**Kick-off: paint-spraying robot for the hire trade**

A rental firm hires out painting equipment by the week to joinery and metal shops. It wants a floor-standing, six-axis spray painting arm that comes with its stand and automatic gun. Units are trucked, bumped and run by people new to them. We build 300 a year.

**What it must do**
- Carry 6 kg at the tool face and reach 1,422 mm from the vertical axis to the wrist centre.
- Run the firm's stored programs: 220, 200, 220, 410, 410 and 610°/s, from the first axis to the sixth.
- Sweep at least 300° about the vertical, and aim the gun from straight down through forward to straight up.
- Repeat within ±0.5 mm.
- Survive 180 N at the tool face, and 200 N by hand on the gun or any paint fitting.
- Hold its pose when power fails, and know it at the next start.
- Let a depot swap any motor within two hours with hand tools.

**What it must fit**
- Van tail-lift: 300 kg for arm, stand and gun.
- Floor: M16 anchors, with the floor plate inside 700 x 600 mm. The arm's mounting face is 600 mm up.
- Hirers' own benches: four M16 bolts on a 260 mm square.
- Tools: ISO 9409-1-40-4-M6.
- The firm's separate control cabinet: three-phase 200 V, 1.5 kVA, through two 42-pole size 10B connectors.
- Spray booths with wet overspray and damp floors. Water-borne paint only.

**Money and shop**
- Build cost: 15,000 dollars without the cabinet.
- We are a general machine builder with a foundry as partner. Tooling for the whole product is capped at 80,000 dollars. Our furnace treats only steel, and final assembly is two fitters with one hoist.

---

### What 6 kg at 1,422 mm asks of each joint

I set the shoulder 150 mm ahead of the vertical axis, the lower arm at 614 mm, and the wrist centre 640 mm forward of and 155 mm above the elbow. Stretched out, that gives 150 + 614 + √(640² + 155²) = 1,422 mm. The flange lies 95 mm beyond.

The shoulder is worst with the arm level. The payload needs 6 × 9.81 × 1.37 = 81 N·m, and I estimate 310 N·m for the links. Together that is about 390 N·m.

Torques in N·m. Rated values are the lesser of motor and reducer.

- **Swivel:** 2.86 × 120 × 0.8 = 275 rated, 850 peak. At full stretch I estimate 54 kg·m² with the rotor, so 220°/s takes 3.84 × 54 / 850 = 0.24 s.
- **Shoulder:** 412 rated, 1,029 peak, against 390. The margin is thin.
- **Elbow:** 167 rated, 412 peak, against an estimated 116.
- **Roll and bend:** 0.32 × 80 × 0.66 = 17 rated, 43 peak. The 180 N shock needs 180 × 0.095 = 17 at either.
- **Twist:** 7 rated, 23 peak.

The speeds fit the ratios. The fastest main motor turns at 220 / 6 × 121 = 4,437 rpm of 4,500, and the fastest small one at 410 / 6 × 80 = 5,467 of 6,000.

### Where the weight and the motors go

| Choice | Taken | Rejected, and why |
|---|---|---|
| Main reducers | Cycloidal, about 1 arc minute: 0.41 mm at 1,422 mm | Planetary at 3 arc minutes: 1.24 mm, beyond ±0.5 |
| Elbow drive | On the elbow | On the turret with a push rod: saves about 55 N·m at the shoulder, but adds rod bearings in the overspray and a dead centre |
| Wrist motors | In the forearm, 141 and 249 mm behind the bend axis | In the wrist: the motor is 86 mm long, the fork 79 mm wide |
| Lower arm | Cast aluminium, about 10 kg | Iron in the same shape: 17 kg more at 0.3 m adds 50 N·m, and 440 exceeds 412 |
| Link tooling | Sand patterns | Metal dies for five links would not fit the tooling cap |

### Links that twist little and bolts that don't slip

The lower arm hangs beside the turret, and its box lies about 113 mm to the side of the payload. The box is therefore closed: a hollow of 106 x 42 mm between a 7 mm back and a 7 mm floor. A trough outside it takes the cable conduit.

Six M12 screws join it to the shoulder reducer. Friction carries 6 × 55 kN × 0.15 × 40 mm = 1,980 N·m, against 1,029. Bare heads would press on the aluminium with 55,000 / 89 mm² = 620 MPa, so a 6 mm steel plate lies under them. At the swivel, the heads bear straight on a hub, which is why the hub is steel.

The forearm turns on a 120 mm crossed roller bearing. A 200 N hand on the gun and the forearm's weight tilt it with about 200 × 0.67 + 35 = 170 N·m. That equals roughly 4.3 kN, against 29.5 kN static.

### A wrist driven by belts

Each wrist motor sits on a slotted plate and drives a 24-tooth pulley under a side cover. One belt turns the bend reducer. The other turns a shaft on the bend axis, a bevel pair and the twist reducer. Bending therefore also turns the twist drive, one to one, and the controller must cancel this.

### Stops for inexperienced users

A 22 mm steel pin stops the swivel about a degree past ±170°. At peak torque it takes 850 / 0.173 = 4.9 kN. Shoulder and elbow have steel arcs with rubber pads let into their ends, so that the dog squeezes a pad and then lands on steel. The wrist has only the controller's limits.

### Pieces, materials and processes

| Pieces | Material | Process and what it asks |
|---|---|---|
| Stand | S235 | Laser-cut plates and sawn tube, welded. The closed tube leaves no access for nuts, so the top plate is tapped |
| Base | Cast iron | Sand cast; it doesn't move, so weight matters less |
| Turret, lower arm, elbow housing, forearm, wrist body | A356 | Sand cast, bought in heat-treated; draft, and 3 mm left on machined faces |
| Side covers, rear cap, cable hood, battery cover | A356 | Sand cast, faced |
| Swivel and roll hubs, shafts, trunnion, tool flange | C45 | Turned, drilled |
| Motor base, roll adapter, bearing cap, sleeve, wrist nose | 6061-T6 | Turned |
| Pinions | 16MnCr5 | Turned, hobbed, case-hardened, ground |
| Clamp plates, stop arcs; roll clamp | C45 | Laser cut; sawn bar |
| Stop pin | 42CrMo4 | Turned |
| Connector panel, motor plates; arm cover | S235; DC01 | Laser cut |
| Gun holder; stem, tray, home marks; bracket | 304 | Turned; laser cut; bent |
| Encoder board | FR4 | Etched, soldered |

Motors, reducers, bearings, belts, bevel gears, seals, gun, regulator and valve are bought. Swivel and elbow share one motor type, and roll, bend and twist another.

### Cables inside, paint lines outside

The 24 mm cable trunk rolls in a ring-shaped room 41 mm wide round the swivel reducer. It then runs in conduit past the shoulder, under the arm cover and into the elbow. The wrist leads take a loose turn round the roll shaft. The gun's paint and air lines stay outside, where a hirer can replace them without opening the arm.

### Assembly and depot repair

1. Weld the stand and bolt on the base.
2. Fit the swivel reducer, the turret with its harness, and the swivel motor.
3. Fit the shoulder drive and stop, then hoist on the lower arm.
4. Build elbow and forearm on benches, and bolt them on in turn.
5. Plug in, close the covers, and add the paint equipment.

Motors 1 to 3 unbolt from outside. The others lie under the rear cap and side covers. Each brake is inside its motor, so a joint must be propped before its motor comes out, or the arm can drop on the fitter. A prop for shoulder and elbow must be ready before release; fitting it counts toward the two hours.

### Check against the brief

Five changes are still open before release, and the model has none: larger roll and bend reducers, unless their maker clears the present ones, a prop for shoulder and elbow, a shipping bracket, stops that take a full-speed crash, and more slack in the conduit, unless the firm's programs can do without it.

- **Payload:** to be tested. The shoulder needs about 390 of its 412 N·m, before some 11 for regulator and tray, and 6 for each 100 mm that the load's centre lies beyond the flange. Weigh the first arm; past 412, the links must lose weight or the shoulder reducer go up a size.
- **Reach:** met, 1,422 mm.
- **Speeds:** met on motor speed.
- **Sweep and aim:** met, 340°. With the forearm level the gun aims from down to up; it leans 48° off the flange's axis, so the last few degrees need a turn of the twist axis.
- **Repeatability:** to be tested.
- **180 N at the tool face:** to be tested. The bend drive needs 17 of its 43 N·m peak.
- **200 N by hand:** missed at the roll and bend drives. The gun stem holds: it is 10 mm thick, and a push at the nozzle, 131 mm beyond its first screw hole, gives 200 × 131 / 175 mm³ = 150 MPa there, under the 205 MPa yield. At 8 mm it would be 200 × 131 / 112 mm³ = 234 MPa, past the yield. The regulator's bracket holds even on one leg: 200 × 101 / 187 mm³ = 108 MPa. The hose fittings' strength isn't shown; their makers must state it. Roll and bend can each see 200 × 0.225 = 45 N·m, above their 43 N·m peak, so they may give way; at the nozzle it is 200 × 0.256 = 51. Before release the reducers' maker must confirm that they take this as a single shock, or both go up a size, which needs a larger forearm, side covers and rear cap and eats into the shoulder's margin.
- **Power failure:** every motor has a spring-set brake; holding is to be tested. Absolute encoders with a backup cell keep the pose: met for about 2,400 mAh / 0.2 mA = 12,000 hours unpowered, within which the cell must be renewed.
- **Motor swap in two hours:** missed at shoulder and elbow until they can be propped, and to be tested at the other joints. The prop has to hold about 400 N·m at the shoulder and 120 at the elbow, in whatever pose the motor fails; where it bears on the arm is still to be worked out.
- **Mass:** met by estimate, 130 + 115 + 3 = 248 kg of 300.
- **Trucking:** not shown. The base has a lug for a shipping bracket, but the bracket isn't in the model yet; the road's shocks on the joints have to be worked out with it.
- **Floor and height:** met; the plate is 600 x 500 mm with holes for M16 anchors, and the mounting face is at 600 mm. The cabinet plugs overhang the plate, 392 mm behind the axis.
- **Bench bolts, connectors:** met, with four 18 mm holes on a 260 mm square and two 42-pole size 10B sockets.
- **Tool face:** met, with four M6 threads on a 40 mm circle and a 25 mm recess. A 6 mm pin is pressed into the gun holder and only slides into the flange's dowel hole, so it leaves with the holder. Pressed into the flange it would stand 4 mm proud, and standard tools without a matching hole wouldn't seat.
- **1.5 kVA:** to be tested. The motors add up to 2.05 kW, so they can't all run at rated power together. The highest draw of the firm's programs has to be worked out first.
- **Booth:** shaft seals, a V-ring and a drain are fitted; to be tested. Nothing is explosion-protected, so water-borne paint is a firm limit.
- **Build cost and tooling:** not costed; release waits for quotes on both. Shared motor types, bought drives, sand patterns and one side cover used twice serve them.

Still to be solved:
- A full-speed crash into the shoulder or elbow stop dents the arm's dog, and the stop is then renewed; the dog is cast on and stays dented. At the shoulder the arm can also reach the turret's rim. At the swivel, 54 × 3.84² / 2 = 398 J meets a 5 mm rubber ring. The stops need buffers with more travel, which also halt the arm short of the rim.
- The conduit bends tightly at the ends of the elbow's range. It needs more slack, unless the firm confirms that its programs stay short of them.

Trade-offs I accept:
- The gun's hoses last longer if programs keep the twist within half a turn each way.
- Friction at the tool flange, 4 × 4.8 kN × 0.15 × 8 mm = 23 N·m, only equals the twist peak. A dowel backs it up.

design.py (build123d, millimetres) builds the pieces and their assembly, and ends with product, the parts list, where each made piece names the folder of its shop programs. Its other words: bodies: what moves as one, the first standing still; joins: how the copies of a body hold; joints: a tree, each at 0 in the pose drawn; couples: gears, screws, belts and cables; order: each copy with the way it comes from, and how far; show: about six seconds of the product at work; stands: false if it is held, hung or bolted down; mounted: what a wall, door or bench holds; yearly: how many are made in a year; spec: the ratings, loads, sizes and flows of such a product; drives: what moves each axis; tools: tool points with their payload; harnesses: wires and cables with their ends, holds and runs, cut to length. Part 1 of 4:

FILE: design.py
"""Six-axis arm of 6 kg payload and 1422 mm reach, on a pedestal, fitted for spray painting."""

import math
from functools import cache
from typing import NamedTuple

from build123d import *


# ---------------------------------------------------------------- axes and pose
SHOULDER_X, SHOULDER_Z = 150, 450  # axis 2 from the middle of the foot
ARM_L = 614  # axis 2 to axis 3
ELBOW_DROP = 155  # axis 3 below axis 4
FORE_L = 640  # from above axis 3 to the wrist centre
FLANGE_L = 95  # wrist centre to the tool flange
POSE = {"swivel": -3, "shoulder": -1, "elbow": -2, "roll": 0, "bend": 0, "twist": -20}  # 0: arm upright, forearm level, flange down
RANGE = {"swivel": (-170, 170), "shoulder": (-90, 155), "elbow": (-85, 160), "roll": (-180, 180), "bend": (-45, 225), "twist": (-360, 360)}
# Swivel, shoulder and elbow meet buffered stops a degree past these; the wrist has only the controller's limits.

# ---------------------------------------------------------------- general
STOCK = 3  # left on cast faces that are machined
DRAFT = 2  # degrees
SLOPE = math.tan(math.radians(DRAFT))
LEAD_IN = 0.5  # chamfer on bores, spigots and shaft ends
PLAY = 0.04  # off a spigot that centres in a bore
GRIP = 0.015  # interference of a pressed bearing ring or key
PITCH = {3: 0.5, 4: 0.7, 5: 0.8, 6: 1, 8: 1.25, 10: 1.5, 12: 1.75, 16: 2}  # ISO 261 coarse threads
CAP_HEAD = {3: (5.5, 2.5), 4: (7, 3), 5: (8.5, 4), 6: (10, 5), 8: (13, 6), 10: (16, 8), 12: (18, 10), 16: (24, 14)}  # ISO 4762: head, key
CLEAR = {3: 3.4, 4: 4.5, 5: 5.5, 6: 6.6, 8: 9, 10: 11, 12: 13.5, 16: 18}
DOWELS = {8: 16, 6: 12, 3: 8}  # diamond pins that clock the links, half their length in each
DIAMOND_LANDS, DIAMOND_ANGLE = {8: 2, 6: 1.5, 3: 1}, 60  # width of their lands, and degrees between the flats beside a land
SHANK_GRIP = {8: 0.02, 6: 0.016, 3: 0.01}  # interference of their shanks, p6 in H7

# ---------------------------------------------------------------- pedestal
PEDESTAL_H = 600
PLATE_L, PLATE_W, PLATE_T, PLATE_R = 600, 500, 16, 4
COLUMN_W, COLUMN_WALL, COLUMN_R = 400, 6, 12
COLUMN_H = PEDESTAL_H - 2 * PLATE_T
ANCHOR_X, ANCHOR_Y = 255, 205  # floor anchors

# ---------------------------------------------------------------- base (origin: middle of the foot's underside)
FOOT_W, FOOT_T, FOOT_BOLTS, FOOT_DATUM = 300, 20, 260, 153
DRUM_R, DRUM_H, FLOOR_T = 146, 145, 12
LOOP_R0, LOOP_R1 = 96, 137  # the ring-shaped room of the swivel's cable loop
LOOP_R = (LOOP_R0 + LOOP_R1) / 2
WELL_R, WELL_Z = 77, 90  # grease well under the swivel reducer
BOX_X, BOX_Y, BOX_H = -255, 95, 128  # connector box
PANEL_T = 4
LID_X, LID_L, LID_W, LID_H = -229, 52, 184, 58  # battery cover
BOARD_Y, BOARD_L, BOARD_W, BOARD_T, BOARD_HOLES, SPACER_H = -24, 92, 34, 1.6, 84, 6  # encoder board
CELL_D, CELL_L, CELL_X, CELL_Y = 14.5, 50, -236, 49  # AA lithium cell
STOP_R, STOP_D, STOP_H, STOP_SUNK, BUFFER_D = 173, 22, 16, 28, 32  # the swivel's stop pin and its buffer ring
GREASE_ANGLE, GREASE_Z = 132, 101  # the swivel's grease inlet crosses the cable room in a bridge, beyond the loop's reach
EARTH_Z = 24  # top of the earth boss, above any water on the floor
ZERO_ANGLE = 204  # the swivel's home mark

# ---------------------------------------------------------------- turret (origin as the base's)
RIM_R, RIM_Z, RIM_TOP = 192, 147, 165
DECK_R, DECK_Z, CEILING_Z = 155, 229, 218
HUB_SEAT_Z, HUB_D, HUB_TOP_Z = 207, 124, 235  # the hub that joins the turret to its reducer
MOTOR_BASE_T, MOTOR_BASE_W = 10, 106  # plate under the swivel motor, which shuts the hub's counterbores
VENT_X, VENT_Z = -86, 238  # the swivel's grease outlet on the deck
LUG_Z, LUG_L, LUG_W = 133, 34, 22  # lug under the rim that meets the stop pin
CHEEK_R, CHEEK_SEAT_Y, CHEEK_MOTOR_Y = 102, -10, 70
NECK = [(222, -58, 138, 88, 62), (270, -52, 160, 82, 56), (340, -22, 192, 72, 46), (410, 14, 226, 64, 38), (446, 34, 236, 61, 36)]  # z, rear, front, half width, front radius
BAY_X, BAY_Y = 47.5, 55  # open bay of the swivel motor
POST_X, POST_Y, POST_R, POST_Z = -66, -72, 19, 306  # post that the paint hoses are tied to
INLET_X, INLET_Y, INLET_Z = -6, -118, 233  # where the harness leaves the deck
OUTLET_X, OUTLET_Y = 35, 116  # where the leads of motors 1 and 2 leave it
LOOP_FIXED, LOOP_MOVING, LOOP_POST_Z = 150, 195, 196  # ends of the cable loop, degrees round the axis
BRANCH_TIES = (325, 25)

# ---------------------------------------------------------------- lower arm (origin on axis 2)
ARM_WHEELS = [(0, 0, 100), (-206, 480, 300), (0, ARM_L, 79), (-144, 470, -120), (-124, 160, -100)]  # arcs of its outline: x, z, radius
ARM_BACK, ARM_PARTING, ARM_FLOOR, ARM_FACE, ARM_WALL = -85, -99, -141, -180, 11
BOX_WALL, CORE_HOLE_D, CORE_HOLES = 7, 40, (170, 320, 470)  # closed box behind the conduit's trough, and the holes that carry its core
ARM_ROOM = [(74, -50, 90, -102, -86), (114, -25, 90, -132, -87), (150, -16, 90, ARM_FLOOR + BOX_WALL, ARM_BACK - BOX_WALL),  # its sections: z, x from and to, y from and to
            (420, -16, 86, ARM_FLOOR + BOX_WALL, ARM_BACK - BOX_WALL), (490, -16, 85, -121, ARM_BACK - BOX_WALL), (545, -36, 78, -113, ARM_BACK - BOX_WALL)]
ARM_LOW_PAD, ARM_TOP_PAD = -97, -104
CLAMP_T, CLAMP_D = 6, {"Shoulder": 108, "Elbow": 94}  # steel plates that spread the output screws' force on the aluminium
COVER_X, COVER_Z, COVER_W, COVER_L, COVER_T = 36, 265, 110, 310, 2
CLIP_X, CLIP_Z = 45, (220, 310)  # the conduit's clips
CONDUIT_D = 33.5
MARK_R, MARK_ANGLE, MARK_Y, MARK_W, MARK_T = 77, 70, -127, 22, 1.5  # home mark plate
STOPS = {"Shoulder": (81, 95, 25, 225), "Elbow": (64, 88, 10, 45)}  # steel arcs on turret and elbow housing: radii, thickness, middle angle
STOP_ARCS, DOG_ARCS = {"Shoulder": 86.5, "Elbow": 88}, {"Shoulder": 26, "Elbow": 24}  # degrees of those arcs, and of the dogs on the arm's back that meet them
DOG_WEB = (70, 82)  # radii of the web that ties the shoulder's dog to its hub
STOP_PADS = {"Shoulder": (5, 24, 5), "Elbow": (8, 9, 5)}  # buffers on the arcs' ends
PAD_SUNK, PAD_ROOM = 4, 1  # depth of the rebates that they lie in, and room beside them to bulge

# ---------------------------------------------------------------- elbow housing (origin on axis 4, above axis 3)
BARREL_R, BARREL_Y, BARREL_SEAT_Y, BARREL_MOTOR_Y = 88, -72, -43, 75
BACK_X, NOSE_X, NOSE_R = 59, 212, 66
CASING = [(BACK_X - STOCK, 62, -64, 52, 14), (110, 63, -64, 53, 18), (150, 63, -64, 54, 28), (182, 61, -62, 55, 52)]  # x, half width, bottom, top, radius
CAP_X, CAP_STEP_X, CAP_Y, CAP_LOW, CAP_HIGH, CAP_R, CAP_FLANGE = -92, -47, 55, -58, 47, 27, 8
HOOD = [(80, -64, 14), (180, -64, 14), (180, 48, 14), (118, 48, 14), (80, -22, 14)]  # cable hood's outline
HOOD_SEAT_Y, HOOD_Y, HOOD_WALL = -68, -130, 6
HOOD_INLET, HOOD_SOCKET, HOOD_AIR = (138, -32), (153, 18), [(122, 14), (101, -20)]
SPOUT_SWING, SPOUT_LEAN = 72, 55  # the lower conduit leaves swung outward, the upper leaning back
PAD_Z = 59  # equipment pads on top
SHELL = 4  # wall of the small cast covers
RING_X, RING_W, RING_BORE, RING_D, RING_INNER, RING_OUTER = 183, 15, 55, 120, 65, 105  # crossed roller bearing and its bolt circles
ROLL_D, ROLL_END_D, ROLL_FLAT = 18, 16, 6  # roll shaft, and its flat from the axis
JAW_L, JAW_W, JAW_T, JAW_GAP = 24, 38, 10, 0.5  # the bar that clamps this flat, and the gap under it
LEAD_R, LEAD_D = 18, 14  # way of the wrist leads through the roll hub
ADAPTER_T = 14

# ---------------------------------------------------------------- forearm (origin as the elbow housing's)
ROOT_X, ROOT_T, ROOT_D, ROOT_BOLTS, ROOT_PILOT = 224, 11, 130, 117, 80
TUBE_R, TUBE_BORE_R, RIB_R = 36, 30, 44
FORE_X, FORE_R, FORE_Y = 365, 50, 48  # middle of the rear round, half height, half width
FORK_X, FORK_Y = 546, 39.5
SIDE_H = 25  # depth of the side covers
BELT_PITCH, BELT_W, PULLEY_TEETH, PULLEY_W, PULLEY_Y = 3, 9, 24, 12.4, 55  # HTD 3M
BEND_SPAN, TWIST_SPAN = 141, 249  # between the pulleys
CHEEK_CLOCK = 22.5  # degrees that the bend reducer and the bearing cap are turned, so that the belts run between their screws' heads
SLIDE_L, SLIDE_W, SLIDE_T, SLIDE_X, SLIDE_Z, SLIDE_TRAVEL = 98, 64, 4, 41, 22, 3  # sliding motor plates

# ---------------------------------------------------------------- wrist (origin at its centre, x toward the flange)
WRIST_R, WRIST_Y, SNOUT_D, SNOUT_X, TWIST_SEAT = 44, 38, 75, 51, 49
TRUNNION_Y, TRUNNION_D, TRUNNION_T, TRUNNION_BOLTS = -30, 54, 5, 46
MITRE_MODULE, MITRE_TEETH, MITRE_BACK, MITRE_SCREW = 1, 20, 22, 17
SPINDLE_D, SPINDLE_FLAT = 8, 3.5  # wrist shafts, and their flats from the axis
TOOL_D, TOOL_RECESS, TOOL_DEPTH, TOOL_BOLTS, TOOL_T = 50, 25, 6, 40, 17  # ISO 9409-1-40-4-M6
TOOL_RIM, DOWEL_L = 55, 10

# ---------------------------------------------------------------- paint equipment
HOLDER_T, HOLDER_L, HOLDER_D, HOLDER_FLAT = 9, 36, 20, 7
STEM_W, STEM_T, STEM_FROM, STEM_TO, STEM_SCREWS = 16, 10, 13, 140, (19, 30)
GUN_Z, GUN_TILT, GUN_W = 130, 48, 32
TRAY_X, TRAY_L, TRAY_W, TRAY_T = 112, 124, 104, 4
ARCH_X, ARCH_L, ARCH_W, ARCH_H = 102, 66, 70, 53
REGULATOR_D, REGULATOR_H, REGULATOR_BOLTS = 62, 40, 48
VALVE_X, VALVE_H = 160, 26


# ---------------------------------------------------------------- bought drives
class Servo(NamedTuple):
    square: float
    length: float
    pilot: float
    bolts: float
    screw: int
    flange: float
    shaft: float
    reach: float
    key: float


class Cycloidal(NamedTuple):
    d: float
    pilot: float
    flange: float
    bolts: float
    screw: int
    out_d: float
    out_z: float
    out_bolts: float
    out_screw: int
    spread: float
    module: float


class StrainWave(NamedTuple):
    d: float
    body: float
    bolts: float
    out_d: float
    out_bolts: float
    out_screws: int


SERVO_850 = Servo(130, 135, 110, 145, 8, 12, 19, 28, 6)
SERVO_450 = Servo(90, 122, 80, 100, 6, 10, 16, 28, 5)
SERVO_100 = Servo(60, 86, 50, 70, 4, 6, SPINDLE_D, 20, 0)
RV_40 = Cycloidal(190, 160, 24, 175, 8, 135, 50, 80, 12, 30, 1)
RV_20 = Cycloidal(145, 124, 20, 135, 6, 105, 42, 72, 10, 40, 0.8)
RV_PINS, RV_SCREWS, PINION_TEETH, SPUR_TEETH, SPUR_Z, SPUR_W = 40, 16, 18, 54, -22, 9
WAVE_17 = StrainWave(80, 62, 72, 46, 27, 6)
WAVE_14 = StrainWave(70, 54, 63, 40, 16, 4)
WAVE_FLANGE, WAVE_L, WAVE_HUB, WAVE_SCREW = 5, 26, -12, -8.5  # along the unit, from its flange's front
SEAL_D, SEAL_OD, SEAL_W, SEAL_DEPTH = 30, 47, 7, 16  # DIN 3760, on the pinions' hubs
PINION_GAP, PINION_HUB, PINION_W = 6, 26, 12
COPPER_T = 1  # sealing ring under a pinion's screw, which keeps grease out of its bore
PINIONS = {"swivel": (SERVO_450, RV_40, 118), "shoulder": (SERVO_850, RV_40, 62), "elbow": (SERVO_450, RV_20, 100)}  # motor, reducer, length
SPOUT_R, SPOUT_RISE, SPOUT_L, SPOUT_TURN = 28, 6, 18, {"Turret": 90, "Hood": 45}  # conduit elbows
SADDLE_H = 7  # cable tie saddles
TURRET_LEADS, ELBOW_LEADS, WRIST_LEADS = 15, 11.5, 10  # bores of the glands and the grommet
POWER_PLUG, SIGNAL_PLUG = (28, 38, 46), (15, 22, 32)  # angled motor plugs: diameter, rise, tail
PORT_H, PORT_D, PORT_PITCH, PORT_DEPTH = 14, 16.662, 1.337, 10  # air ports, tapped Rc 3/8 to ISO 7-1
BAY_H, BAY_PLUG_H = 28, 105  # rectangular base connectors: housing, hood with its gland
STUD_D, STUD_Y, STUD_Z, PIVOT_Z = 6, 22, 8, 14  # their locking studs on the hood, and the levers' pivots on the housing


# ================================================================ modelling helpers
def on_x(x, way=1, y=0, z=0):
    """A plane that looks along way * x; its coordinates are (way * y, z)."""
    return Plane((x, y, z), x_dir=(0, way, 0), z_dir=(way, 0, 0))


def on_y(y, way=-1, x=0, z=0):
    """A plane that looks along way * y; its coordinates are (x, -way * z)."""
    return Plane((x, y, z), x_dir=(1, 0, 0), z_dir=(0, way, 0))


def on_z(z, way=1, x=0, y=0):
    """A plane that looks along way * z; its coordinates are (x, way * y)."""
    return Plane((x, y, z), x_dir=(1, 0, 0), z_dir=(0, 0, way))


def polar(r, angle):
    return r * math.cos(math.radians(angle)), r * math.sin(math.radians(angle))


def on_rim(plane, r, angle):
    """A plane that looks outward from a circle of radius r."""
    spot = plane.from_local_coords((*polar(r, angle), 0))
    return Plane(spot, x_dir=plane.z_dir, z_dir=spot - plane.origin)


def ring(d, count, start=None):
    start = 180 / count if start is None else start
    return [polar(d / 2, start + 360 * k / count) for k in range(count)]


def grid(us, vs):
    return [(u, v) for k, u in enumerate(us) for v in (vs if k % 2 == 0 else vs[::-1])]


def corners(u, v):
    return grid((-u, u), (-v, v))


def carrier_bolts(unit, middle=0):
    """Two groups of three, between a cycloidal reducer's cranks."""
    return [polar(unit.out_bolts / 2, middle + side + k * unit.spread) for side in (0, 180) for k in (-1, 0, 1)]


def outline(points, plane=Plane.XY):
    """A sketch through (u, v) or (u, v, corner radius)."""
    with BuildSketch(plane, mode=Mode.PRIVATE) as sketch:
        Polygon(*[p[:2] for p in points], align=None)
        for u, v, radius in (p for p in points if len(p) == 3 and p[2]):
            fillet(sketch.vertices().sort_by_distance((u, v, 0))[0], radius)
    return sketch.sketch


def oblong(u0, u1, v0, v1, r=0):
    return [(u0, v0, r), (u1, v0, r), (u1, v1, r), (u0, v1, r)]


def drafted(half, v0, v1, r0, r1):
    """A rounded section, half wide each way, whose ends fall away from the parting at u = 0."""
    fall = half * SLOPE
    return [(0, v0), (half, v0 + fall, r0), (half, v1 - fall, r1), (0, v1), (-half, v1 - fall, r1), (-half, v0 + fall, r0)]


def wrapped(wheels, plane, inset=0):
    """A sketch of arcs (u, v, radius; negative if hollow) and their tangents, taken anticlockwise."""
    wheels = [(Vector(u, v), r - inset) for u, v, r in wheels]
    normals = [math.degrees(math.atan2((b - a).Y, (b - a).X) - math.acos((r - s) / (b - a).length)) for (a, r), (b, s) in zip(wheels, wheels[1:] + wheels[:1])]
    with BuildSketch(plane, mode=Mode.PRIVATE) as sketch:
        with BuildLine():
            for k, (centre, r) in enumerate(wheels):
                start, end = normals[k - 1], normals[k]
                turn = (end - start) % 360 - (360 if r < 0 else 0)
                ThreePointArc(*[centre + Vector(polar(r, start + turn * f)) for f in (0, 0.5, 1)])
                onward, s = wheels[(k + 1) % len(wheels)]
                Line(centre + Vector(polar(r, end)), onward + Vector(polar(s, end)))
        make_face()
    return sketch.sketch


def sector(r0, r1, middle, span, plane):
    """A sketch of part of a ring."""
    with BuildSketch(plane, mode=Mode.PRIVATE) as sketch:
        Circle(r1)
        Circle(r0, mode=Mode.SUBTRACT)
        Polygon((0, 0), polar(2 * r1, middle - span / 2), polar(2 * r1, middle + span / 2), align=None, mode=Mode.INTERSECT)
    return sketch.sketch


def prism(points, plane, amount, taper=0, both=False, mode=Mode.ADD):
    extrude(outline(points, plane), amount, dir=plane.z_dir, taper=taper, both=both, mode=mode)


def revolved(profile, plane=Plane.XY, mode=Mode.ADD):
    """Revolves (radius, height) or (radius, height, corner radius) about the plane's normal."""
    section = outline(profile, Plane(plane.origin, x_dir=plane.x_dir, z_dir=-plane.y_dir))
    revolve(section, Axis(plane.origin, plane.z_dir), mode=mode)


def rod(d, start, end, plane=Plane.XY, points=((0, 0),), mode=Mode.ADD):
    with Locations(*[plane.location * Pos(u, v, (start + end) / 2) for u, v in points]):
        Cylinder(d / 2, abs(end - start), mode=mode)


def boss(d, start, end, plane, edge=0, mode=Mode.ADD):
    """A cast boss, d across at its end."""
    revolved([(0, start), (d / 2 + abs(end - start) * SLOPE, start), (d / 2, end, edge), (0, end)], plane, mode)


def lug(d, depth, plane, points):
    """Leaves screw lugs standing in a cover's room, each joined to the nearer wall."""
    for u, v in points:
        prism(oblong(u - d / 2, u + d / 2, *sorted((v - math.copysign(d / 2, v), 2 * v)), d / 2 - 0.5), plane.offset(depth), -depth, taper=-1, mode=Mode.SUBTRACT)


def blend(builder, radius, keep=lambda edge: True):
    """Rounds the seam between the last feature and what was there."""
    fillet(builder.edges(Select.NEW).filter_by(keep), radius)


def borders(builder, kind):
    """The edges between the faces that are of a kind and those that are not."""
    one, other = [{edge for face in group for edge in face.edges()} for group in builder.faces().group_by(kind)]
    return builder.edges().filter_by(lambda edge: edge in one and edge in other)


def hexagon(flats, start, end, plane=Plane.XY, mode=Mode.ADD):
    prism(ring(flats / math.cos(math.pi / 6), 6, 0), plane.offset(start), end - start, mode=mode)


class Turned(NamedTuple):
    """A round piece from z = 0 up: steps of (diameter, length) outside and inside."""

    outside: list
    inside: list = []

    @property
    def length(self):
        return sum(length for _, length in self.outside)

    def contour(self, inner=False):
        """Its (radius, z) points, with a lead-in on every edge that stands out."""
        steps, way, z, points = (self.inside, -1, 0, []) if inner else (self.outside, 1, 0, [])
        for k, (d, length) in enumerate(steps or [(0, self.length)]):
            for other, at, inward in ((k - 1, z, 1), (k + 1, z + length, -1)):
                proud = way * (d - steps[other][0]) / 2 if 0 <= other < len(steps) else d
                edge = LEAD_IN if proud > 2 and d > 17 else 0.3
                points += [(d / 2 - way * edge, at), (d / 2, at + inward * edge)][::inward] if d >= 8 and proud > 0 else [(d / 2, at)]
            z += length
        return points


def turned(shape):
    revolved(shape.contour() + shape.contour(inner=True)[::-1])


class Facing(NamedTuple):
    """A machined face: area is (inner radius, outer radius) or (u0, u1, v0, v1)."""

    name: str
    plane: Plane
    area: tuple

    def cut(self):
        if len(self.area) == 2:
            revolved(oblong(*self.area, 0, STOCK + 1), self.plane, Mode.SUBTRACT)
        else:
            prism(oblong(*self.area), self.plane, STOCK + 1, mode=Mode.SUBTRACT)


class Bore(NamedTuple):
    """A stepped bore: (diameter, depth from the face, diameter as cored), the widest first."""

    name: str
    plane: Plane
    steps: list
    lead_in: tuple = (0,)  # the steps whose mouths are chamfered
    above: float = 0  # how far the first step also clears what stands over the face

    def cut(self):
        profile, top = [(0, self.above)], self.above
        for k, (d, depth, _) in enumerate(self.steps):
            profile += [(d / 2 + LEAD_IN, top), (d / 2, top - LEAD_IN)] if k in self.lead_in else [(d / 2, top)]
            profile.append((d / 2, top := -depth))
        revolved(profile + [(0, top)], self.plane, Mode.SUBTRACT)


class Holes(NamedTuple):
    """Holes into a face: drilled, reamed or tapped, with a counterbore (diameter, depth) if sink is given."""

    name: str
    plane: Plane
    points: list
    d: float
    depth: float
    kind: str = "drill"
    through: bool = False
    sink: tuple = ()
    fine: float = 0

    @property
    def pitch(self):
        return self.fine or PITCH[self.d]

    @property
    def drill(self):
        return round(self.d - self.pitch, 2) if self.kind == "tap" else self.d - 0.2 if self.kind == "ream" else self.d

    @property
    def drill_depth(self):
        return self.depth + (0 if self.through or self.kind == "drill" else 2.5 * self.pitch if self.kind == "tap" else 1)

    def cut(self):
        rod(self.d, -self.depth, 1, self.plane, self.points, Mode.SUBTRACT)
        if self.drill_depth > self.depth:
            rod(self.drill, -self.drill_depth, 0, self.plane, self.points, Mode.SUBTRACT)
        if self.sink:
            rod(self.sink[0], -self.sink[1], 0.5, self.plane, self.points, Mode.SUBTRACT)

    def places(self, lift=0):
        """Where its screws stand, with their heads lift over the face."""
        return [self.plane.location * Pos(u, v, lift) for u, v in self.points]

    def threads(self):
        return [{"male": False, "d": self.d, "pitch": self.pitch, "from": list(a.position), "to": list(b.position)} for a, b in zip(self.places(), self.places(-self.depth))]


def tapped(name, plane, points, d, depth, through=False, fine=0):
    return Holes(name, plane, points, d, depth, "tap", through, fine=fine)


def clearance(name, plane, points, screw, depth, sink=()):
    return Holes(name, plane, points, CLEAR[screw], depth, through=True, sink=sink)


def dowel_hole(plane, point, d):
    return Holes("dowel hole", plane, [point], d, DOWELS[d] / 2 + 0.5, "ream")


def zero_mark(plane):
    """A drilled dot; it stands beside its fellow on the next link when their axis is at 0"""
    return Holes("zero mark", plane, [(0, 0)], 2, 1.5)


def machine(*features):
    for feature in features:
        feature.cut()


def flank(module, teeth, backlash):
    """An involute flank of 20 degrees from root to tip: (radius, degrees from the tooth's middle)."""
    pitch, pressure = module * teeth / 2, math.radians(20)
    base, root, tip = pitch * math.cos(pressure), pitch - 1.25 * module, pitch + module
    half = (math.pi * module / 2 - backlash) / (2 * pitch) + math.tan(pressure) - pressure
    low = max(base, root)
    radii = [root] * (root < base) + [low, (low + tip) / 2, tip]
    return [(r, math.degrees(half - math.tan(a := math.acos(min(base / r, 1))) + a)) for r in radii]


def spur(module, teeth, plane, backlash=0.05):
    """A spur gear's sketch, with a tooth on the plane's x."""
    side, step = flank(module, teeth, backlash), 360 / teeth
    with BuildSketch(plane, mode=Mode.PRIVATE) as sketch:
        with BuildLine():
            up, down = [[polar(r, way * a) for r, a in side] for way in (-1, 1)]
            tooth = [Edge.make_three_point_arc(*points[-3:]) for points in (up, down)]
            tooth += [Edge.make_line(*points[:2]) for points in (up, down) if len(points) > 3]
            tooth += [Edge.make_line(up[-1], down[-1]), Edge.make_line(down[0], polar(side[0][0], step - side[0][1]))]
            add([edge.rotate(Axis.Z, k * step) for k in range(teeth) for edge in tooth])
        make_face()
    return sketch.sketch


# ================================================================ pedestal
FOOT_POINTS = corners(FOOT_BOLTS / 2, FOOT_BOLTS / 2)
TOP_PLATE_TAPS = tapped("base bolts", on_z(PLATE_T), FOOT_POINTS, 16, PLATE_T, through=True)
ANCHOR_HOLES = clearance("floor anchors", on_z(PLATE_T), corners(ANCHOR_X, ANCHOR_Y), 16, PLATE_T)


def pedestal_plate(holes):
    with BuildPart() as plate:
        with BuildSketch():
            RectangleRounded(PLATE_L, PLATE_W, PLATE_R)
        extrude(amount=PLATE_T)
        machine(holes)
    return plate.part


def make_pedestal_top():
    return pedestal_plate(TOP_PLATE_TAPS)


def make_pedestal_foot():
    return pedestal_plate(ANCHOR_HOLES)


def make_pedestal_column():
    with BuildPart() as column:
        with BuildSketch():
            RectangleRounded(COLUMN_W, COLUMN_W, COLUMN_R)
            RectangleRounded(COLUMN_W - 2 * COLUMN_WALL, COLUMN_W - 2 * COLUMN_WALL, COLUMN_R - COLUMN_WALL, mode=Mode.SUBTRACT)
        extrude(amount=COLUMN_H)
    return column.part


# ================================================================ base
def clip_reach(d):
    """From a P-clip's loop to its screw."""
    return d / 2 + 8


PANEL_POINTS = grid((-85, 85), (11, 116))
LID_POINTS = [(0, -82), (0, 82)]
MARK_POINTS = [(-5, -5), (5, 5)]
BOX_ROOM = [(-72, FLOOR_T, 6), (72, FLOOR_T, 6), (87, 27, 6), (87, 101, 6), (72, 116, 6), (-72, 116, 6), (-87, 101, 6), (-87, 27, 6)]
BOARD_WINDOW = oblong(LID_X - 15, LID_X + 21, BOARD_Y - 36, BOARD_Y + 36, 5)
BASE_SOLE = Facing("sole", on_z(0, -1), (BOX_X - 5, 158, -158, 158))
BASE_TOP = Facing("reducer seat and rim", on_z(DRUM_H), (WELL_R - 2, DRUM_R))
BASE_ROOF = Facing("box roof", on_z(BOX_H), (BOX_X - 5, -153, -BOX_Y, BOX_Y))
BASE_BACK = Facing("panel face", on_x(BOX_X, -1), (-BOX_Y - 2, BOX_Y + 2, -STOCK, BOX_H + STOCK))
BASE_DATUMS = [Facing("datum pad", on_rim(on_z(0), FOOT_DATUM, a), (-STOCK, FOOT_T, -32, 32)) for a in (-90, 0, 90)]
BASE_PILOT = Bore("reducer pilot", on_z(DRUM_H), [(RV_40.pilot, 13, 2 * WELL_R)])
BASE_BOLTS = clearance("base bolts", on_z(FOOT_T), FOOT_POINTS, 16, FOOT_T, (32, 1))
BASE_DOWELS = [Holes("locating holes", on_z(0, -1), [(102, 132), (132, -102)], 16, FOOT_T, "ream", True), Holes("locating hole", on_z(0, -1), [(-100, 130)], 12, FOOT_T, "ream", True)]
BASE_RING = tapped("reducer screws", on_z(DRUM_H), ring(RV_40.bolts, RV_SCREWS), 8, 19)
BASE_PANEL = tapped("panel screws", BASE_BACK.plane, PANEL_POINTS, 5, 11)
BASE_LID = tapped("battery cover screws", on_z(BOX_H, x=LID_X), LID_POINTS, 5, 10)
BASE_BOARD = tapped("board screws", on_z(BOX_H, x=LID_X, y=BOARD_Y), [(0, -BOARD_HOLES / 2), (0, BOARD_HOLES / 2)], 3, 7)
BASE_CELL = tapped("battery clip screw", on_z(BOX_H), [(CELL_X + clip_reach(CELL_D), CELL_Y)], 5, 12, through=True)
BASE_STOP = Holes("stop pin's seat", on_z(BOX_H), [(-STOP_R, 0)], STOP_D - 5, STOP_SUNK, "ream", True)
BASE_MARK = tapped("home mark screws", on_z(BOX_H, 1, *polar(RIM_R - 8, ZERO_ANGLE)).rotated((0, 0, ZERO_ANGLE - 90)), MARK_POINTS, 3, 8)
BASE_SADDLE = tapped("saddle screw", on_z(FLOOR_T), [polar(LOOP_R, LOOP_FIXED)], 4, 7.5)
BASE_EARTH = tapped("earth screw", on_z(EARTH_Z), [(LID_X + 8, BOARD_Y)], 4, 7.5)
BASE_GREASE = tapped("grease inlet", on_rim(on_z(GREASE_Z), DRUM_R - 1, GREASE_ANGLE), [(0, 0)], 10, 10, fine=1)
BASE_GREASE_WAY = Holes("grease way", BASE_GREASE.plane, [(0, 0)], 8, DRUM_R - WELL_R, through=True)
BASE_DRAIN = Holes("drain", on_y(FOOT_W / 2, 1, 45, FLOOR_T + 3), [(0, 0)], 5, 28, through=True)


@cache
def base_shape():
    with BuildPart() as base:
        revolved([(0, -STOCK), (DRUM_R + 1, -STOCK), (DRUM_R - 2, DRUM_H + STOCK), (0, DRUM_H + STOCK)])
        prism(oblong(BOX_X - STOCK - 0.5, -60, -BOX_Y - 1.5, BOX_Y + 1.5, 2), on_z(-STOCK), BOX_H, taper=1.1)  # connector box
        blend(base, 5, lambda edge: edge.center().Z > 0)
        with BuildPart() as foot:
            half = FOOT_W / 2
            prism(oblong(-half, half, -half, half, 16), on_z(-STOCK), FOOT_T + STOCK, taper=1.5)
            fillet(foot.edges().group_by(Axis.Z)[-1], 2)
        reach = FOOT_DATUM + STOCK
        prism(oblong(-30, 30, -reach, reach, 2), on_z(-STOCK), FOOT_T, taper=1.5)  # datum pads
        prism(oblong(0, reach, -30, 30, 2), on_z(-STOCK), FOOT_T, taper=1.5)
        prism(oblong(80, half - 2, -109, -83, 5), on_z(FOOT_T - 2), 42, taper=DRAFT)  # lug for the shipping bracket
        prism(oblong(BOX_X - 1, -155, -LID_W / 2, LID_W / 2, 2), on_z(BOX_H - 4), 4 + STOCK, taper=1.5)
    return base.part


@cache
def base_rooms():
    """The cable room, the grease well and the hollow under it."""
    with BuildPart() as cables:
        prism(BOX_ROOM, on_x(BOX_X - 10), 170)
        rod(2 * LOOP_R, 0, DRUM_H, mode=Mode.SUBTRACT)
        revolved([(LOOP_R0, FLOOR_T, 5), (LOOP_R1, FLOOR_T, 5), (LOOP_R1, DRUM_H + 10), (LOOP_R0, DRUM_H + 10)])
        prism(BOARD_WINDOW, on_z(100), BOX_H - 90)
        rod(22, LOOP_R0 - DRUM_R - 5, 0, BASE_GREASE.plane, mode=Mode.SUBTRACT)
        boss(42, 0, STOP_SUNK, on_z(BOX_H, -1, -STOP_R), 4, Mode.SUBTRACT)
        boss(16, -EARTH_Z, 0, Plane(BASE_EARTH.places()[0]), mode=Mode.SUBTRACT)
    with BuildPart() as well:
        revolved([(0, WELL_Z), (WELL_R, WELL_Z, 4), (WELL_R, DRUM_H + 10), (0, DRUM_H + 10)])
    with BuildPart() as hollow:
        boss(2 * LOOP_R0 - 22, -10, WELL_Z - 9, on_z(0), 8)
    return cables.part, well.part, hollow.part


def make_base():
    with BuildPart() as base:
        add(base_shape())
        add(base_rooms(), mode=Mode.SUBTRACT)
        machine(BASE_SOLE, BASE_TOP, BASE_ROOF, BASE_BACK, *BASE_DATUMS, BASE_PILOT)
        machine(BASE_BOLTS, *BASE_DOWELS, BASE_RING, BASE_PANEL, BASE_LID, BASE_BOARD, BASE_CELL, BASE_STOP, BASE_MARK, BASE_SADDLE, BASE_EARTH)
        machine(BASE_GREASE, BASE_GREASE_WAY, BASE_DRAIN)
    return base.part


BAY_POINTS, BAY_SCREWS, BAY_CUTOUT = [(-52, 63), (18, 63)], (16, 41.5), (35, 65)  # size 10B bulkhead housings: encoders, power
PANEL_HOLES = clearance("panel screws", on_z(PANEL_T), PANEL_POINTS, 5, PANEL_T)
PANEL_BAYS = tapped("connector screws", on_z(PANEL_T), [(u + a, v + b) for u, v in BAY_POINTS for a, b in corners(*BAY_SCREWS)], 4, PANEL_T, through=True)
PANEL_SOCKET = tapped("user socket", on_z(PANEL_T), [(66, 92)], 22, PANEL_T, True, 1)
PANEL_AIR = tapped("air inlets", on_z(PANEL_T), [(66, 61), (66, 32)], 14, PANEL_T, True, 1)


def make_connector_panel():
    with BuildPart() as panel:
        prism(oblong(1 - BOX_Y, BOX_Y - 1, 2, BOX_H - 3, 4), Plane.XY, PANEL_T)
        with BuildSketch():
            with Locations(*BAY_POINTS):
                RectangleRounded(*BAY_CUTOUT, 2)
        extrude(amount=PANEL_T, mode=Mode.SUBTRACT)
        machine(PANEL_HOLES, PANEL_BAYS, PANEL_SOCKET, PANEL_AIR)
    return panel.part


LID_RIM = Facing("rim", on_z(0, -1), (-30, 30, -LID_W / 2, LID_W / 2))
LID_HOLES = clearance("cover screws", on_z(LID_H), LID_POINTS, 5, LID_H, (10, 5))


@cache
def battery_cover_shape():
    with BuildPart() as cover:
        prism(oblong(-LID_L / 2, LID_L / 2, -LID_W / 2, LID_W / 2, 6), on_z(-STOCK), LID_H + STOCK, taper=1.2)
        fillet(cover.edges().group_by(Axis.Z)[-1], 3)
    return cover.part


@cache
def battery_cover_room():
    with BuildPart() as room:
        prism(oblong(SHELL - LID_L / 2, LID_L / 2 - SHELL, SHELL - LID_W / 2, LID_W / 2 - SHELL, 5), on_z(-STOCK), LID_H + STOCK - SHELL, taper=1.5)
        fillet(room.edges().group_by(Axis.Z)[-1], 3)
        lug(13, LID_H + STOCK, on_z(-STOCK), LID_POINTS)
    return room.part


def make_battery_cover():
    with BuildPart() as cover:
        add(battery_cover_shape())
        add(battery_cover_room(), mode=Mode.SUBTRACT)
        machine(LID_RIM, LID_HOLES)
    return cover.part


# The stops bear the drives' peak torque; after a hit at full speed they are renewed.
STOP_PIN = Turned([(BASE_STOP.d + 2 * GRIP, STOP_SUNK), (STOP_D, STOP_H)])


def make_stop_pin():
    with BuildPart() as pin:
        turned(STOP_PIN)
    return pin.part


# ================================================================ turret
def crank_r(unit):
    return unit.module * (PINION_TEETH + SPUR_TEETH) / 2


def dowel_r(unit):
    return unit.out_d / 2 - 9


def motor_seat(plane, servo):
    """The pilot recess, seal seat and screw holes of a main motor."""
    return (Bore("motor pilot and seal seat", plane, [(servo.pilot, 4, 34), (SEAL_OD, SEAL_DEPTH, 34), (40, 23, 34)], (0, 1)),
            tapped("motor screws", plane, ring(servo.bolts, 4), servo.screw, 2 * servo.screw))


CHEEK, CHEEK_SEAT, CHEEK_BACK = on_y(0, 1, SHOULDER_X, SHOULDER_Z), on_y(CHEEK_SEAT_Y, -1, SHOULDER_X, SHOULDER_Z), on_y(CHEEK_MOTOR_Y, 1, SHOULDER_X, SHOULDER_Z)
CRADLE_R = 98  # the neck stands back from the shoulder reducer by this radius
TURRET_RIM = Facing("V-ring's track", on_z(RIM_Z, -1), (135, DECK_R))
TURRET_LUG = Facing("stop lug", on_z(LUG_Z, -1, STOP_R), (0, 24))
TURRET_PAD = Facing("hub seat", on_z(HUB_SEAT_Z, -1), (55, 102))
TURRET_BACK = Facing("motor face", CHEEK_BACK, (0, 90))
TURRET_PILOT = Bore("hub pilot", TURRET_PAD.plane, [(HUB_D, HUB_TOP_Z + 1 - HUB_SEAT_Z, HUB_D - 2 * STOCK)])
TURRET_SEAT = Bore("reducer seat and pilot", CHEEK_SEAT.offset(STOCK), [(RV_40.d + 2, STOCK, 150), (RV_40.pilot, STOCK + 13, 150)], (1,), 0.5)
TURRET_HUB = tapped("hub screws", TURRET_PAD.plane, ring(RV_40.bolts + 2, 8), 8, 17)
TURRET_RING = tapped("reducer screws", CHEEK_SEAT, ring(RV_40.bolts, RV_SCREWS), 8, 19)
TURRET_MOTOR_SEAT, TURRET_MOTOR = motor_seat(CHEEK_BACK, SERVO_850)
TURRET_DOWEL = dowel_hole(TURRET_PAD.plane, (RV_40.bolts / 2, 0), 8)
TURRET_DOGS = tapped("holes for zone dogs", TURRET_RIM.plane, ring(2 * STOP_R + 4, 8), 6, 18, through=True)
TURRET_INLET = tapped("conduit elbow", on_z(INLET_Z), [(INLET_X, INLET_Y)], 32, INLET_Z - CEILING_Z, True, 1.5)
TURRET_OUTLET = tapped("lead gland", on_z(INLET_Z), [(OUTLET_X, OUTLET_Y)], 25, INLET_Z - CEILING_Z, True, 1.5)
TURRET_LOOP = tapped("saddle screw", on_z(LOOP_POST_Z, -1), [polar(LOOP_R, -LOOP_MOVING)], 4, 7.5)
TURRET_SADDLES = tapped("saddle screws", on_z(CEILING_Z, -1), [polar(LOOP_R + 8, -a) for a in BRANCH_TIES], 4, 7.5)
TURRET_POST = tapped("saddle screw", on_z(POST_Z), [(POST_X, POST_Y)], 4, 7.5)
TURRET_GREASE = [tapped("grease port", on_rim(CHEEK.offset(20), CHEEK_R - 0.5, a), [(0, 0)], 10, 28, True, 1) for a in (0, -90)]
TURRET_VENT = tapped("grease outlet", on_z(VENT_Z), [(VENT_X, 0)], 10, 10, fine=1)
TURRET_VENT_WAY = Holes("grease way", TURRET_VENT.plane, TURRET_VENT.points, 6, VENT_Z - HUB_SEAT_Z, through=True)
SHOULDER_ZERO = 202  # where the shoulder's zero marks lie, degrees round its axis
TURRET_ZERO = zero_mark(Plane(on_y(-64, -1, SHOULDER_X, SHOULDER_Z).location * Pos(polar(CRADLE_R + 8, SHOULDER_ZERO))))

@cache
def turret_shape():
    with BuildPart() as turret:
        revolved([(0, RIM_Z - STOCK), (DECK_R - 2, RIM_Z - STOCK), (DECK_R - 1, RIM_Z), (RIM_R, RIM_Z), (RIM_R, RIM_TOP - 3, 4), (DECK_R + 1, RIM_TOP, 5), (DECK_R - 1, DECK_Z, 7), (0, DECK_Z + 9)])
        loft([outline(drafted(half, rear, front, 5, r), Plane((0, 0, z), x_dir=(0, -1, 0), z_dir=(0, 0, 1))) for z, rear, front, half, r in NECK])
        blend(turret, 6)
        top = CHEEK_MOTOR_Y + STOCK
        revolved([(0, CHEEK_SEAT_Y - STOCK), (CHEEK_R - 0.5, CHEEK_SEAT_Y - STOCK), (CHEEK_R, 0), (CHEEK_R - 1.5, 52, 14), (87, top - 6, 4), (86.5, top), (0, top)], CHEEK)
        boss(2 * CRADLE_R, -100, CHEEK_SEAT_Y - STOCK, CHEEK, mode=Mode.SUBTRACT)
        blend(turret, 1.5, lambda edge: edge.center().Y < CHEEK_SEAT_Y - STOCK - 1)
        boss(2 * POST_R - 2, DECK_Z - 5, POST_Z, on_z(0, 1, POST_X, POST_Y), 3)
        prism([(-116, DECK_Z - 5), (0, DECK_Z - 5), (0, 326), (-74, 322, 20)], on_y(58, 1).rotated((180, 0, 0)).offset(-14), 14)  # rib behind the swivel motor
        boss(46, CEILING_Z + 2, INLET_Z, on_z(0, 1, INLET_X, INLET_Y))
        boss(38, CEILING_Z + 2, INLET_Z, on_z(0, 1, OUTLET_X, OUTLET_Y))
        boss(22, CEILING_Z + 2, VENT_Z, on_z(0, 1, VENT_X), 2)
        prism(oblong(STOP_R - LUG_L / 2, STOP_R + LUG_L / 2, LUG_Z - STOCK, RIM_Z + 5), on_y(0), LUG_W / 2, taper=DRAFT, both=True)
    return turret.part


@cache
def turret_rooms():
    """The room under the deck with the neck's hollow, the motor bay, and the shoulder's gear room."""
    with BuildPart() as under:
        bore = HUB_D / 2 - STOCK
        revolved([(0, RIM_Z - 10), (145, RIM_Z - 10), (145, CEILING_Z, 6), (100, CEILING_Z, 3), (100, HUB_SEAT_Z - STOCK), (bore, HUB_SEAT_Z - STOCK), (bore, HUB_TOP_Z), (0, HUB_TOP_Z)])
        boss(22, CEILING_Z + 1, LOOP_POST_Z, on_z(0, 1, *polar(LOOP_R, LOOP_MOVING)), mode=Mode.SUBTRACT)
        prism(oblong(106, 130, -30, 30, 8), on_z(CEILING_Z - 5), 40)
        loft([outline(oblong(58, front, -half, half, 36), on_z(z)) for z, front, half in ((244, 132, 66), (290, 154, 66), (340, 179, 58), (390, 200, 52))])
        rod(2 * CRADLE_R + 16, -70, 70, CHEEK, mode=Mode.SUBTRACT)
    with BuildPart() as bay:
        prism(oblong(-70, BAY_X, -BAY_Y, BAY_Y, 6), on_z(HUB_TOP_Z - 0.5), 240)
    with BuildPart() as gears:
        revolved([(0, CHEEK_SEAT_Y - 10), (75, CHEEK_SEAT_Y - 10), (75, CHEEK_MOTOR_Y - 22, 8), (17, CHEEK_MOTOR_Y - 22), (17, CHEEK_MOTOR_Y + 10), (0, CHEEK_MOTOR_Y + 10)], CHEEK)
    return under.part, bay.part, gears.part


def make_turret():
    with BuildPart() as turret:
        add(turret_shape())
        for room in turret_rooms():
            add(room, mode=Mode.SUBTRACT)
        machine(TURRET_RIM, TURRET_LUG, TURRET_PAD, TURRET_BACK, TURRET_PILOT, TURRET_SEAT, TURRET_MOTOR_SEAT)
        machine(TURRET_HUB, TURRET_RING, TURRET_MOTOR, TURRET_DOWEL, TURRET_DOGS, TURRET_INLET, TURRET_OUTLET, TURRET_LOOP, TURRET_SADDLES, TURRET_POST)
        machine(*TURRET_GREASE, TURRET_VENT, TURRET_VENT_WAY, TURRET_ZERO)
    return turret.part


RECESS = 3  # depth of the recesses that centre on a cycloidal reducer's output
HUB_Z = DRUM_H + RV_40.out_z - RECESS
HUB_H = HUB_TOP_Z - HUB_Z
SWIVEL_HUB = Turned([(198, HUB_SEAT_Z - HUB_Z), (HUB_D - 3 * PLAY, HUB_TOP_Z - HUB_SEAT_Z)], [(RV_40.out_d, RECESS), (40, HUB_H - RECESS - SEAL_DEPTH), (SEAL_OD, SEAL_DEPTH - 4), (SERVO_450.pilot, 4)])
HUB_CARRIER = clearance("carrier screws", on_z(HUB_H), carrier_bolts(RV_40, 90), 12, HUB_H - RECESS, (19, 18))
HUB_FLANGE = clearance("turret screws", on_z(HUB_SEAT_Z - HUB_Z), TURRET_HUB.points, 8, HUB_SEAT_Z - HUB_Z)
HUB_MOTOR = tapped("motor screws", on_z(HUB_H), ring(SERVO_450.bolts, 4), 6, 12)
HUB_DOWELS = [dowel_hole(on_z(RECESS, -1), (dowel_r(RV_40), 0), 8), dowel_hole(HUB_FLANGE.plane, TURRET_DOWEL.points[0], 8)]
# Grease rises through the reducer and leaves above it, by a plugged cross hole that leads to the turret's outlet
HUB_WAY = Holes("grease way", on_rim(on_z(9), SWIVEL_HUB.outside[0][0] / 2, 180), [(0, 0)], 6.8, 79.5, through=True)
HUB_WAY_PLUG = tapped("grease way's plug", HUB_WAY.plane, [(0, 0)], 8, 11)
HUB_VENT = Holes("grease outlet", HUB_FLANGE.plane, TURRET_VENT.points, 6, 6)


def make_swivel_hub():
    with BuildPart() as hub:
        turned(SWIVEL_HUB)
        machine(HUB_CARRIER, HUB_FLANGE, HUB_MOTOR, *HUB_DOWELS, HUB_WAY, HUB_WAY_PLUG, HUB_VENT)
    return hub.part


MOTOR_BASE = Turned([(SERVO_450.pilot - PLAY, RECESS), (116, MOTOR_BASE_T)], [(40, RECESS + MOTOR_BASE_T - 4), (SERVO_450.pilot, 4)])
MOTOR_BASE_HOLES = clearance("motor screws", on_z(MOTOR_BASE.length), HUB_MOTOR.points, 6, MOTOR_BASE_T)


def make_motor_base():
    with BuildPart() as plate:
        turned(MOTOR_BASE)
        Box(SERVO_450.square, MOTOR_BASE_W, 3 * MOTOR_BASE.length, mode=Mode.INTERSECT)
        machine(MOTOR_BASE_HOLES)
    return plate.part


def pinion_blank(axis):
    servo, unit, length = PINIONS[axis]
    socket, shank = servo.reach - PINION_GAP, math.floor(unit.module * (PINION_TEETH - 2.5))
    return Turned([(SEAL_D, PINION_HUB), (shank, length - PINION_HUB - PINION_W), (unit.module * (PINION_TEETH + 2), PINION_W)], [(servo.shaft, socket), (CLEAR[6], length - socket)])


def keyway_top(shaft, key):
    """DIN 6885: from the axis to the floor of the hub's keyway."""
    return shaft / 2 + {5: 2.3, 6: 2.8}[key]


def pinion(axis):
    servo, unit, length = PINIONS[axis]
    with BuildPart() as gear:
        turned(pinion_blank(axis))
        with BuildSketch(on_z(length - PINION_W)):
            Circle(SEAL_D / 2)
            add(spur(unit.module, PINION_TEETH, Plane.XY), mode=Mode.SUBTRACT)
        extrude(amount=PINION_W, mode=Mode.SUBTRACT)
        prism(oblong(0, keyway_top(servo.shaft, servo.key), -servo.key / 2, servo.key / 2), Plane.XY, servo.reach - PINION_GAP - 3, mode=Mode.SUBTRACT)
    return gear.part


def make_swivel_pinion():
    return pinion("swivel")


def make_shoulder_pinion():
    return pinion("shoulder")


def make_elbow_pinion():
    return pinion("elbow")


# ================================================================ lower arm
ARM_LOW_SEAT, ARM_TOP_SEAT = CHEEK_SEAT_Y - RV_40.out_z, BARREL_SEAT_Y - RV_20.out_z
COVER_POINTS = grid((-48, 48), (-105, 20, 145))
ARM_HUBS = [Facing("shoulder boss", on_y(ARM_LOW_SEAT + RECESS, 1), (0, 76)), Facing("elbow boss", on_y(ARM_TOP_SEAT + RECESS, 1, 0, ARM_L), (0, 62))]
ARM_RECESSES = [Bore("reducer recess", hub.plane, [(unit.out_d, RECESS, 0)]) for hub, unit in zip(ARM_HUBS, (RV_40, RV_20))]
ARM_RIM = Facing("cover face", on_y(ARM_FACE), (-42, 104, 100, 432))
ARM_PADS = [Facing("clamp plate's seat", on_y(y, z=z), (0, d / 2 + 1)) for y, z, d in zip((ARM_LOW_PAD, ARM_TOP_PAD), (0, ARM_L), CLAMP_D.values())]
ARM_LOW_BOLTS, ARM_TOP_BOLTS = (Holes("output screws", pad.plane, carrier_bolts(unit), 14.5, seat - pad.plane.origin.Y, through=True)  # roomy, as recess and dowel locate the arm
                                for pad, unit, seat in zip(ARM_PADS, (RV_40, RV_20), (ARM_LOW_SEAT, ARM_TOP_SEAT)))
ARM_DOWELS = [dowel_hole(hub.plane.offset(-RECESS), (0, -dowel_r(unit)), 8) for hub, unit in zip(ARM_HUBS, (RV_40, RV_20))]
ARM_GREASE = [tapped("grease vent", bolts.plane, [(0, way * crank_r(unit))], 10, bolts.depth, True, 1) for bolts, unit, way in ((ARM_LOW_BOLTS, RV_40, -1), (ARM_TOP_BOLTS, RV_20, 1))]
ARM_COVER = tapped("cover screws", on_y(ARM_FACE, -1, COVER_X, COVER_Z), COVER_POINTS, 4, 10)
ARM_CLIPS = tapped("clip screws", on_y(ARM_FLOOR), [(CLIP_X - clip_reach(CONDUIT_D), z) for z in CLIP_Z], 5, BOX_WALL + 4, through=True)
ARM_MARK = tapped("home mark screws", Plane(on_y(MARK_Y, z=ARM_L).location * Rot(0, 0, MARK_ANGLE - 90) * Pos(0, MARK_R)), MARK_POINTS, 3, 8)
ARM_ZERO = zero_mark(on_rim(on_y(-92), ARM_WHEELS[0][2] - 0.3, SHOULDER_ZERO))
ARM_CORE_HOLES = [on_y(ARM_BACK, 1, COVER_X, z) for z in CORE_HOLES]


def dog(joint, plane, tip, radii=()):
    """It stands opposite the joint's stop when the joint is in the middle of its range."""
    r0, r1, _, middle = STOPS[joint]
    reach = tip - plane.origin.Y
    angle = middle + 180 + sum(RANGE[joint.lower()]) / 2
    extrude(sector(*(radii or (r0, r1)), angle, DOG_ARCS[joint], plane.offset(-reach)), reach, dir=plane.z_dir, taper=-DRAFT)


@cache
def lower_arm_shape():
    with BuildPart() as arm:
        loft([wrapped(ARM_WHEELS, on_y(ARM_PARTING + rise), abs(rise) * SLOPE) for rise in (30, 0, -90)], ruled=True)
        face = ARM_FACE - STOCK
        side = [(-78, -110), (-78, 105, 80), (ARM_BACK, 140, 80), (ARM_BACK, 700), (-125, 700), (-125, 565, 120), (-141, 478, 90), (face, 419, 6), (face, 111, 6), (-113, 40, 50), (-113, -110)]
        prism(side, on_x(-120), 240, mode=Mode.INTERSECT)
        for way, radius in ((1, 8), (-1, 3)):
            fillet(borders(arm, lambda face: abs(face.normal_at().Y) > 0.5).filter_by(lambda edge: way * (edge.center().Y - ARM_PARTING) > 0), radius)
        for hub, d in zip(ARM_HUBS, (146, 118)):
            boss(d, ARM_PARTING + 2 - hub.plane.origin.Y, STOCK, hub.plane)
        dog("Shoulder", on_y(ARM_BACK - 4), -44)
        dog("Shoulder", on_y(ARM_BACK - 4), ARM_LOW_SEAT + 2, DOG_WEB)
        dog("Elbow", on_y(ARM_BACK - 4, z=ARM_L), BARREL_Y - 2.5)
    with BuildPart() as trough:
        loft([wrapped(ARM_WHEELS, on_y(y), ARM_WALL + (y - ARM_FACE) * SLOPE / 2) for y in (ARM_LOW_PAD, ARM_FACE - 10)], ruled=True)
        low, top = ARM_LOW_PAD - STOCK, ARM_TOP_PAD - STOCK
        floor = [(low, -110), (low, 59, 8), (ARM_FLOOR, 112, 30), (ARM_FLOOR, 420, 60), (-128, 490, 60), (-120, 550, 10), (top, 562, 5), (top, 700), (-200, 700), (-200, -110)]
        prism(floor, on_x(-120), 240, mode=Mode.INTERSECT)
        for place in ARM_COVER.places():
            boss(12, -80, 11, Plane(place), mode=Mode.SUBTRACT)
    with BuildPart() as casting:
        add(arm.part)
        add(trough.part, mode=Mode.SUBTRACT)
        prism(oblong(-12, 12, -12, 12, 3), ARM_MARK.plane.offset(MARK_Y - ARM_PARTING), ARM_PARTING - MARK_Y, taper=DRAFT)
    return casting.part


@cache
def lower_arm_room():
    """The hollow of the box, which runs from hub to hub."""
    with BuildPart() as room:
        loft([outline(oblong(rear, front, outer, inner, 6), on_z(z)) for z, rear, front, outer, inner in ARM_ROOM], ruled=True)
        for place in ARM_CLIPS.places():
            boss(14, 0, -ARM_CLIPS.depth, Plane(place), 2, Mode.SUBTRACT)
        for hole in ARM_CORE_HOLES:
            rod(CORE_HOLE_D, -2 * BOX_WALL, 10, hole)
    return room.part


def make_lower_arm():
    with BuildPart() as arm:
        add(lower_arm_shape())
        add(lower_arm_room(), mode=Mode.SUBTRACT)
        machine(*ARM_HUBS, *ARM_RECESSES, *ARM_PADS, ARM_RIM)
        machine(ARM_LOW_BOLTS, ARM_TOP_BOLTS, *ARM_DOWELS, *ARM_GREASE, ARM_COVER, ARM_CLIPS, ARM_MARK, ARM_ZERO)
    return arm.part


def clamp_plate(joint, unit, vent):
    with BuildPart() as plate:
        rod(CLAMP_D[joint], 0, CLAMP_T)
        rod(CLEAR[unit.out_screw], 0, CLAMP_T, points=carrier_bolts(unit), mode=Mode.SUBTRACT)
        rod(vent.d + 6, 0, CLAMP_T, points=vent.points, mode=Mode.SUBTRACT)
    return plate.part


def make_shoulder_clamp_plate():
    return clamp_plate("Shoulder", RV_40, ARM_GREASE[0])


def make_elbow_clamp_plate():
    return clamp_plate("Elbow", RV_20, ARM_GREASE[1])


# The shoulder's stop lies under four of its reducer's screws.
STOP_SCREWS = {"Shoulder": (8, [polar(RV_40.bolts / 2, k * 180 / RV_SCREWS) for k in (-3, -1, 1, 3)]), "Elbow": (6, [polar(80.5, k * 11) for k in (-3, -1, 1, 3)])}
STOP_HOLES = {joint: clearance("stop screws", on_z(STOPS[joint][2]), points, d, STOPS[joint][2]) for joint, (d, points) in STOP_SCREWS.items()}
STOP_HOLES["Elbow"] = STOP_HOLES["Elbow"]._replace(sink=(11, 5))


def pad_seats(joint):
    """On both ends of a stop, at its outer edge."""
    _, r1, thickness, _ = STOPS[joint]
    radius = r1 - STOP_PADS[joint][0] / 2
    return [Rot(0, 0, side * STOP_ARCS[joint] / 2) * on_y(0, side, radius, thickness / 2).offset(-PAD_SUNK).location for side in (1, -1)]
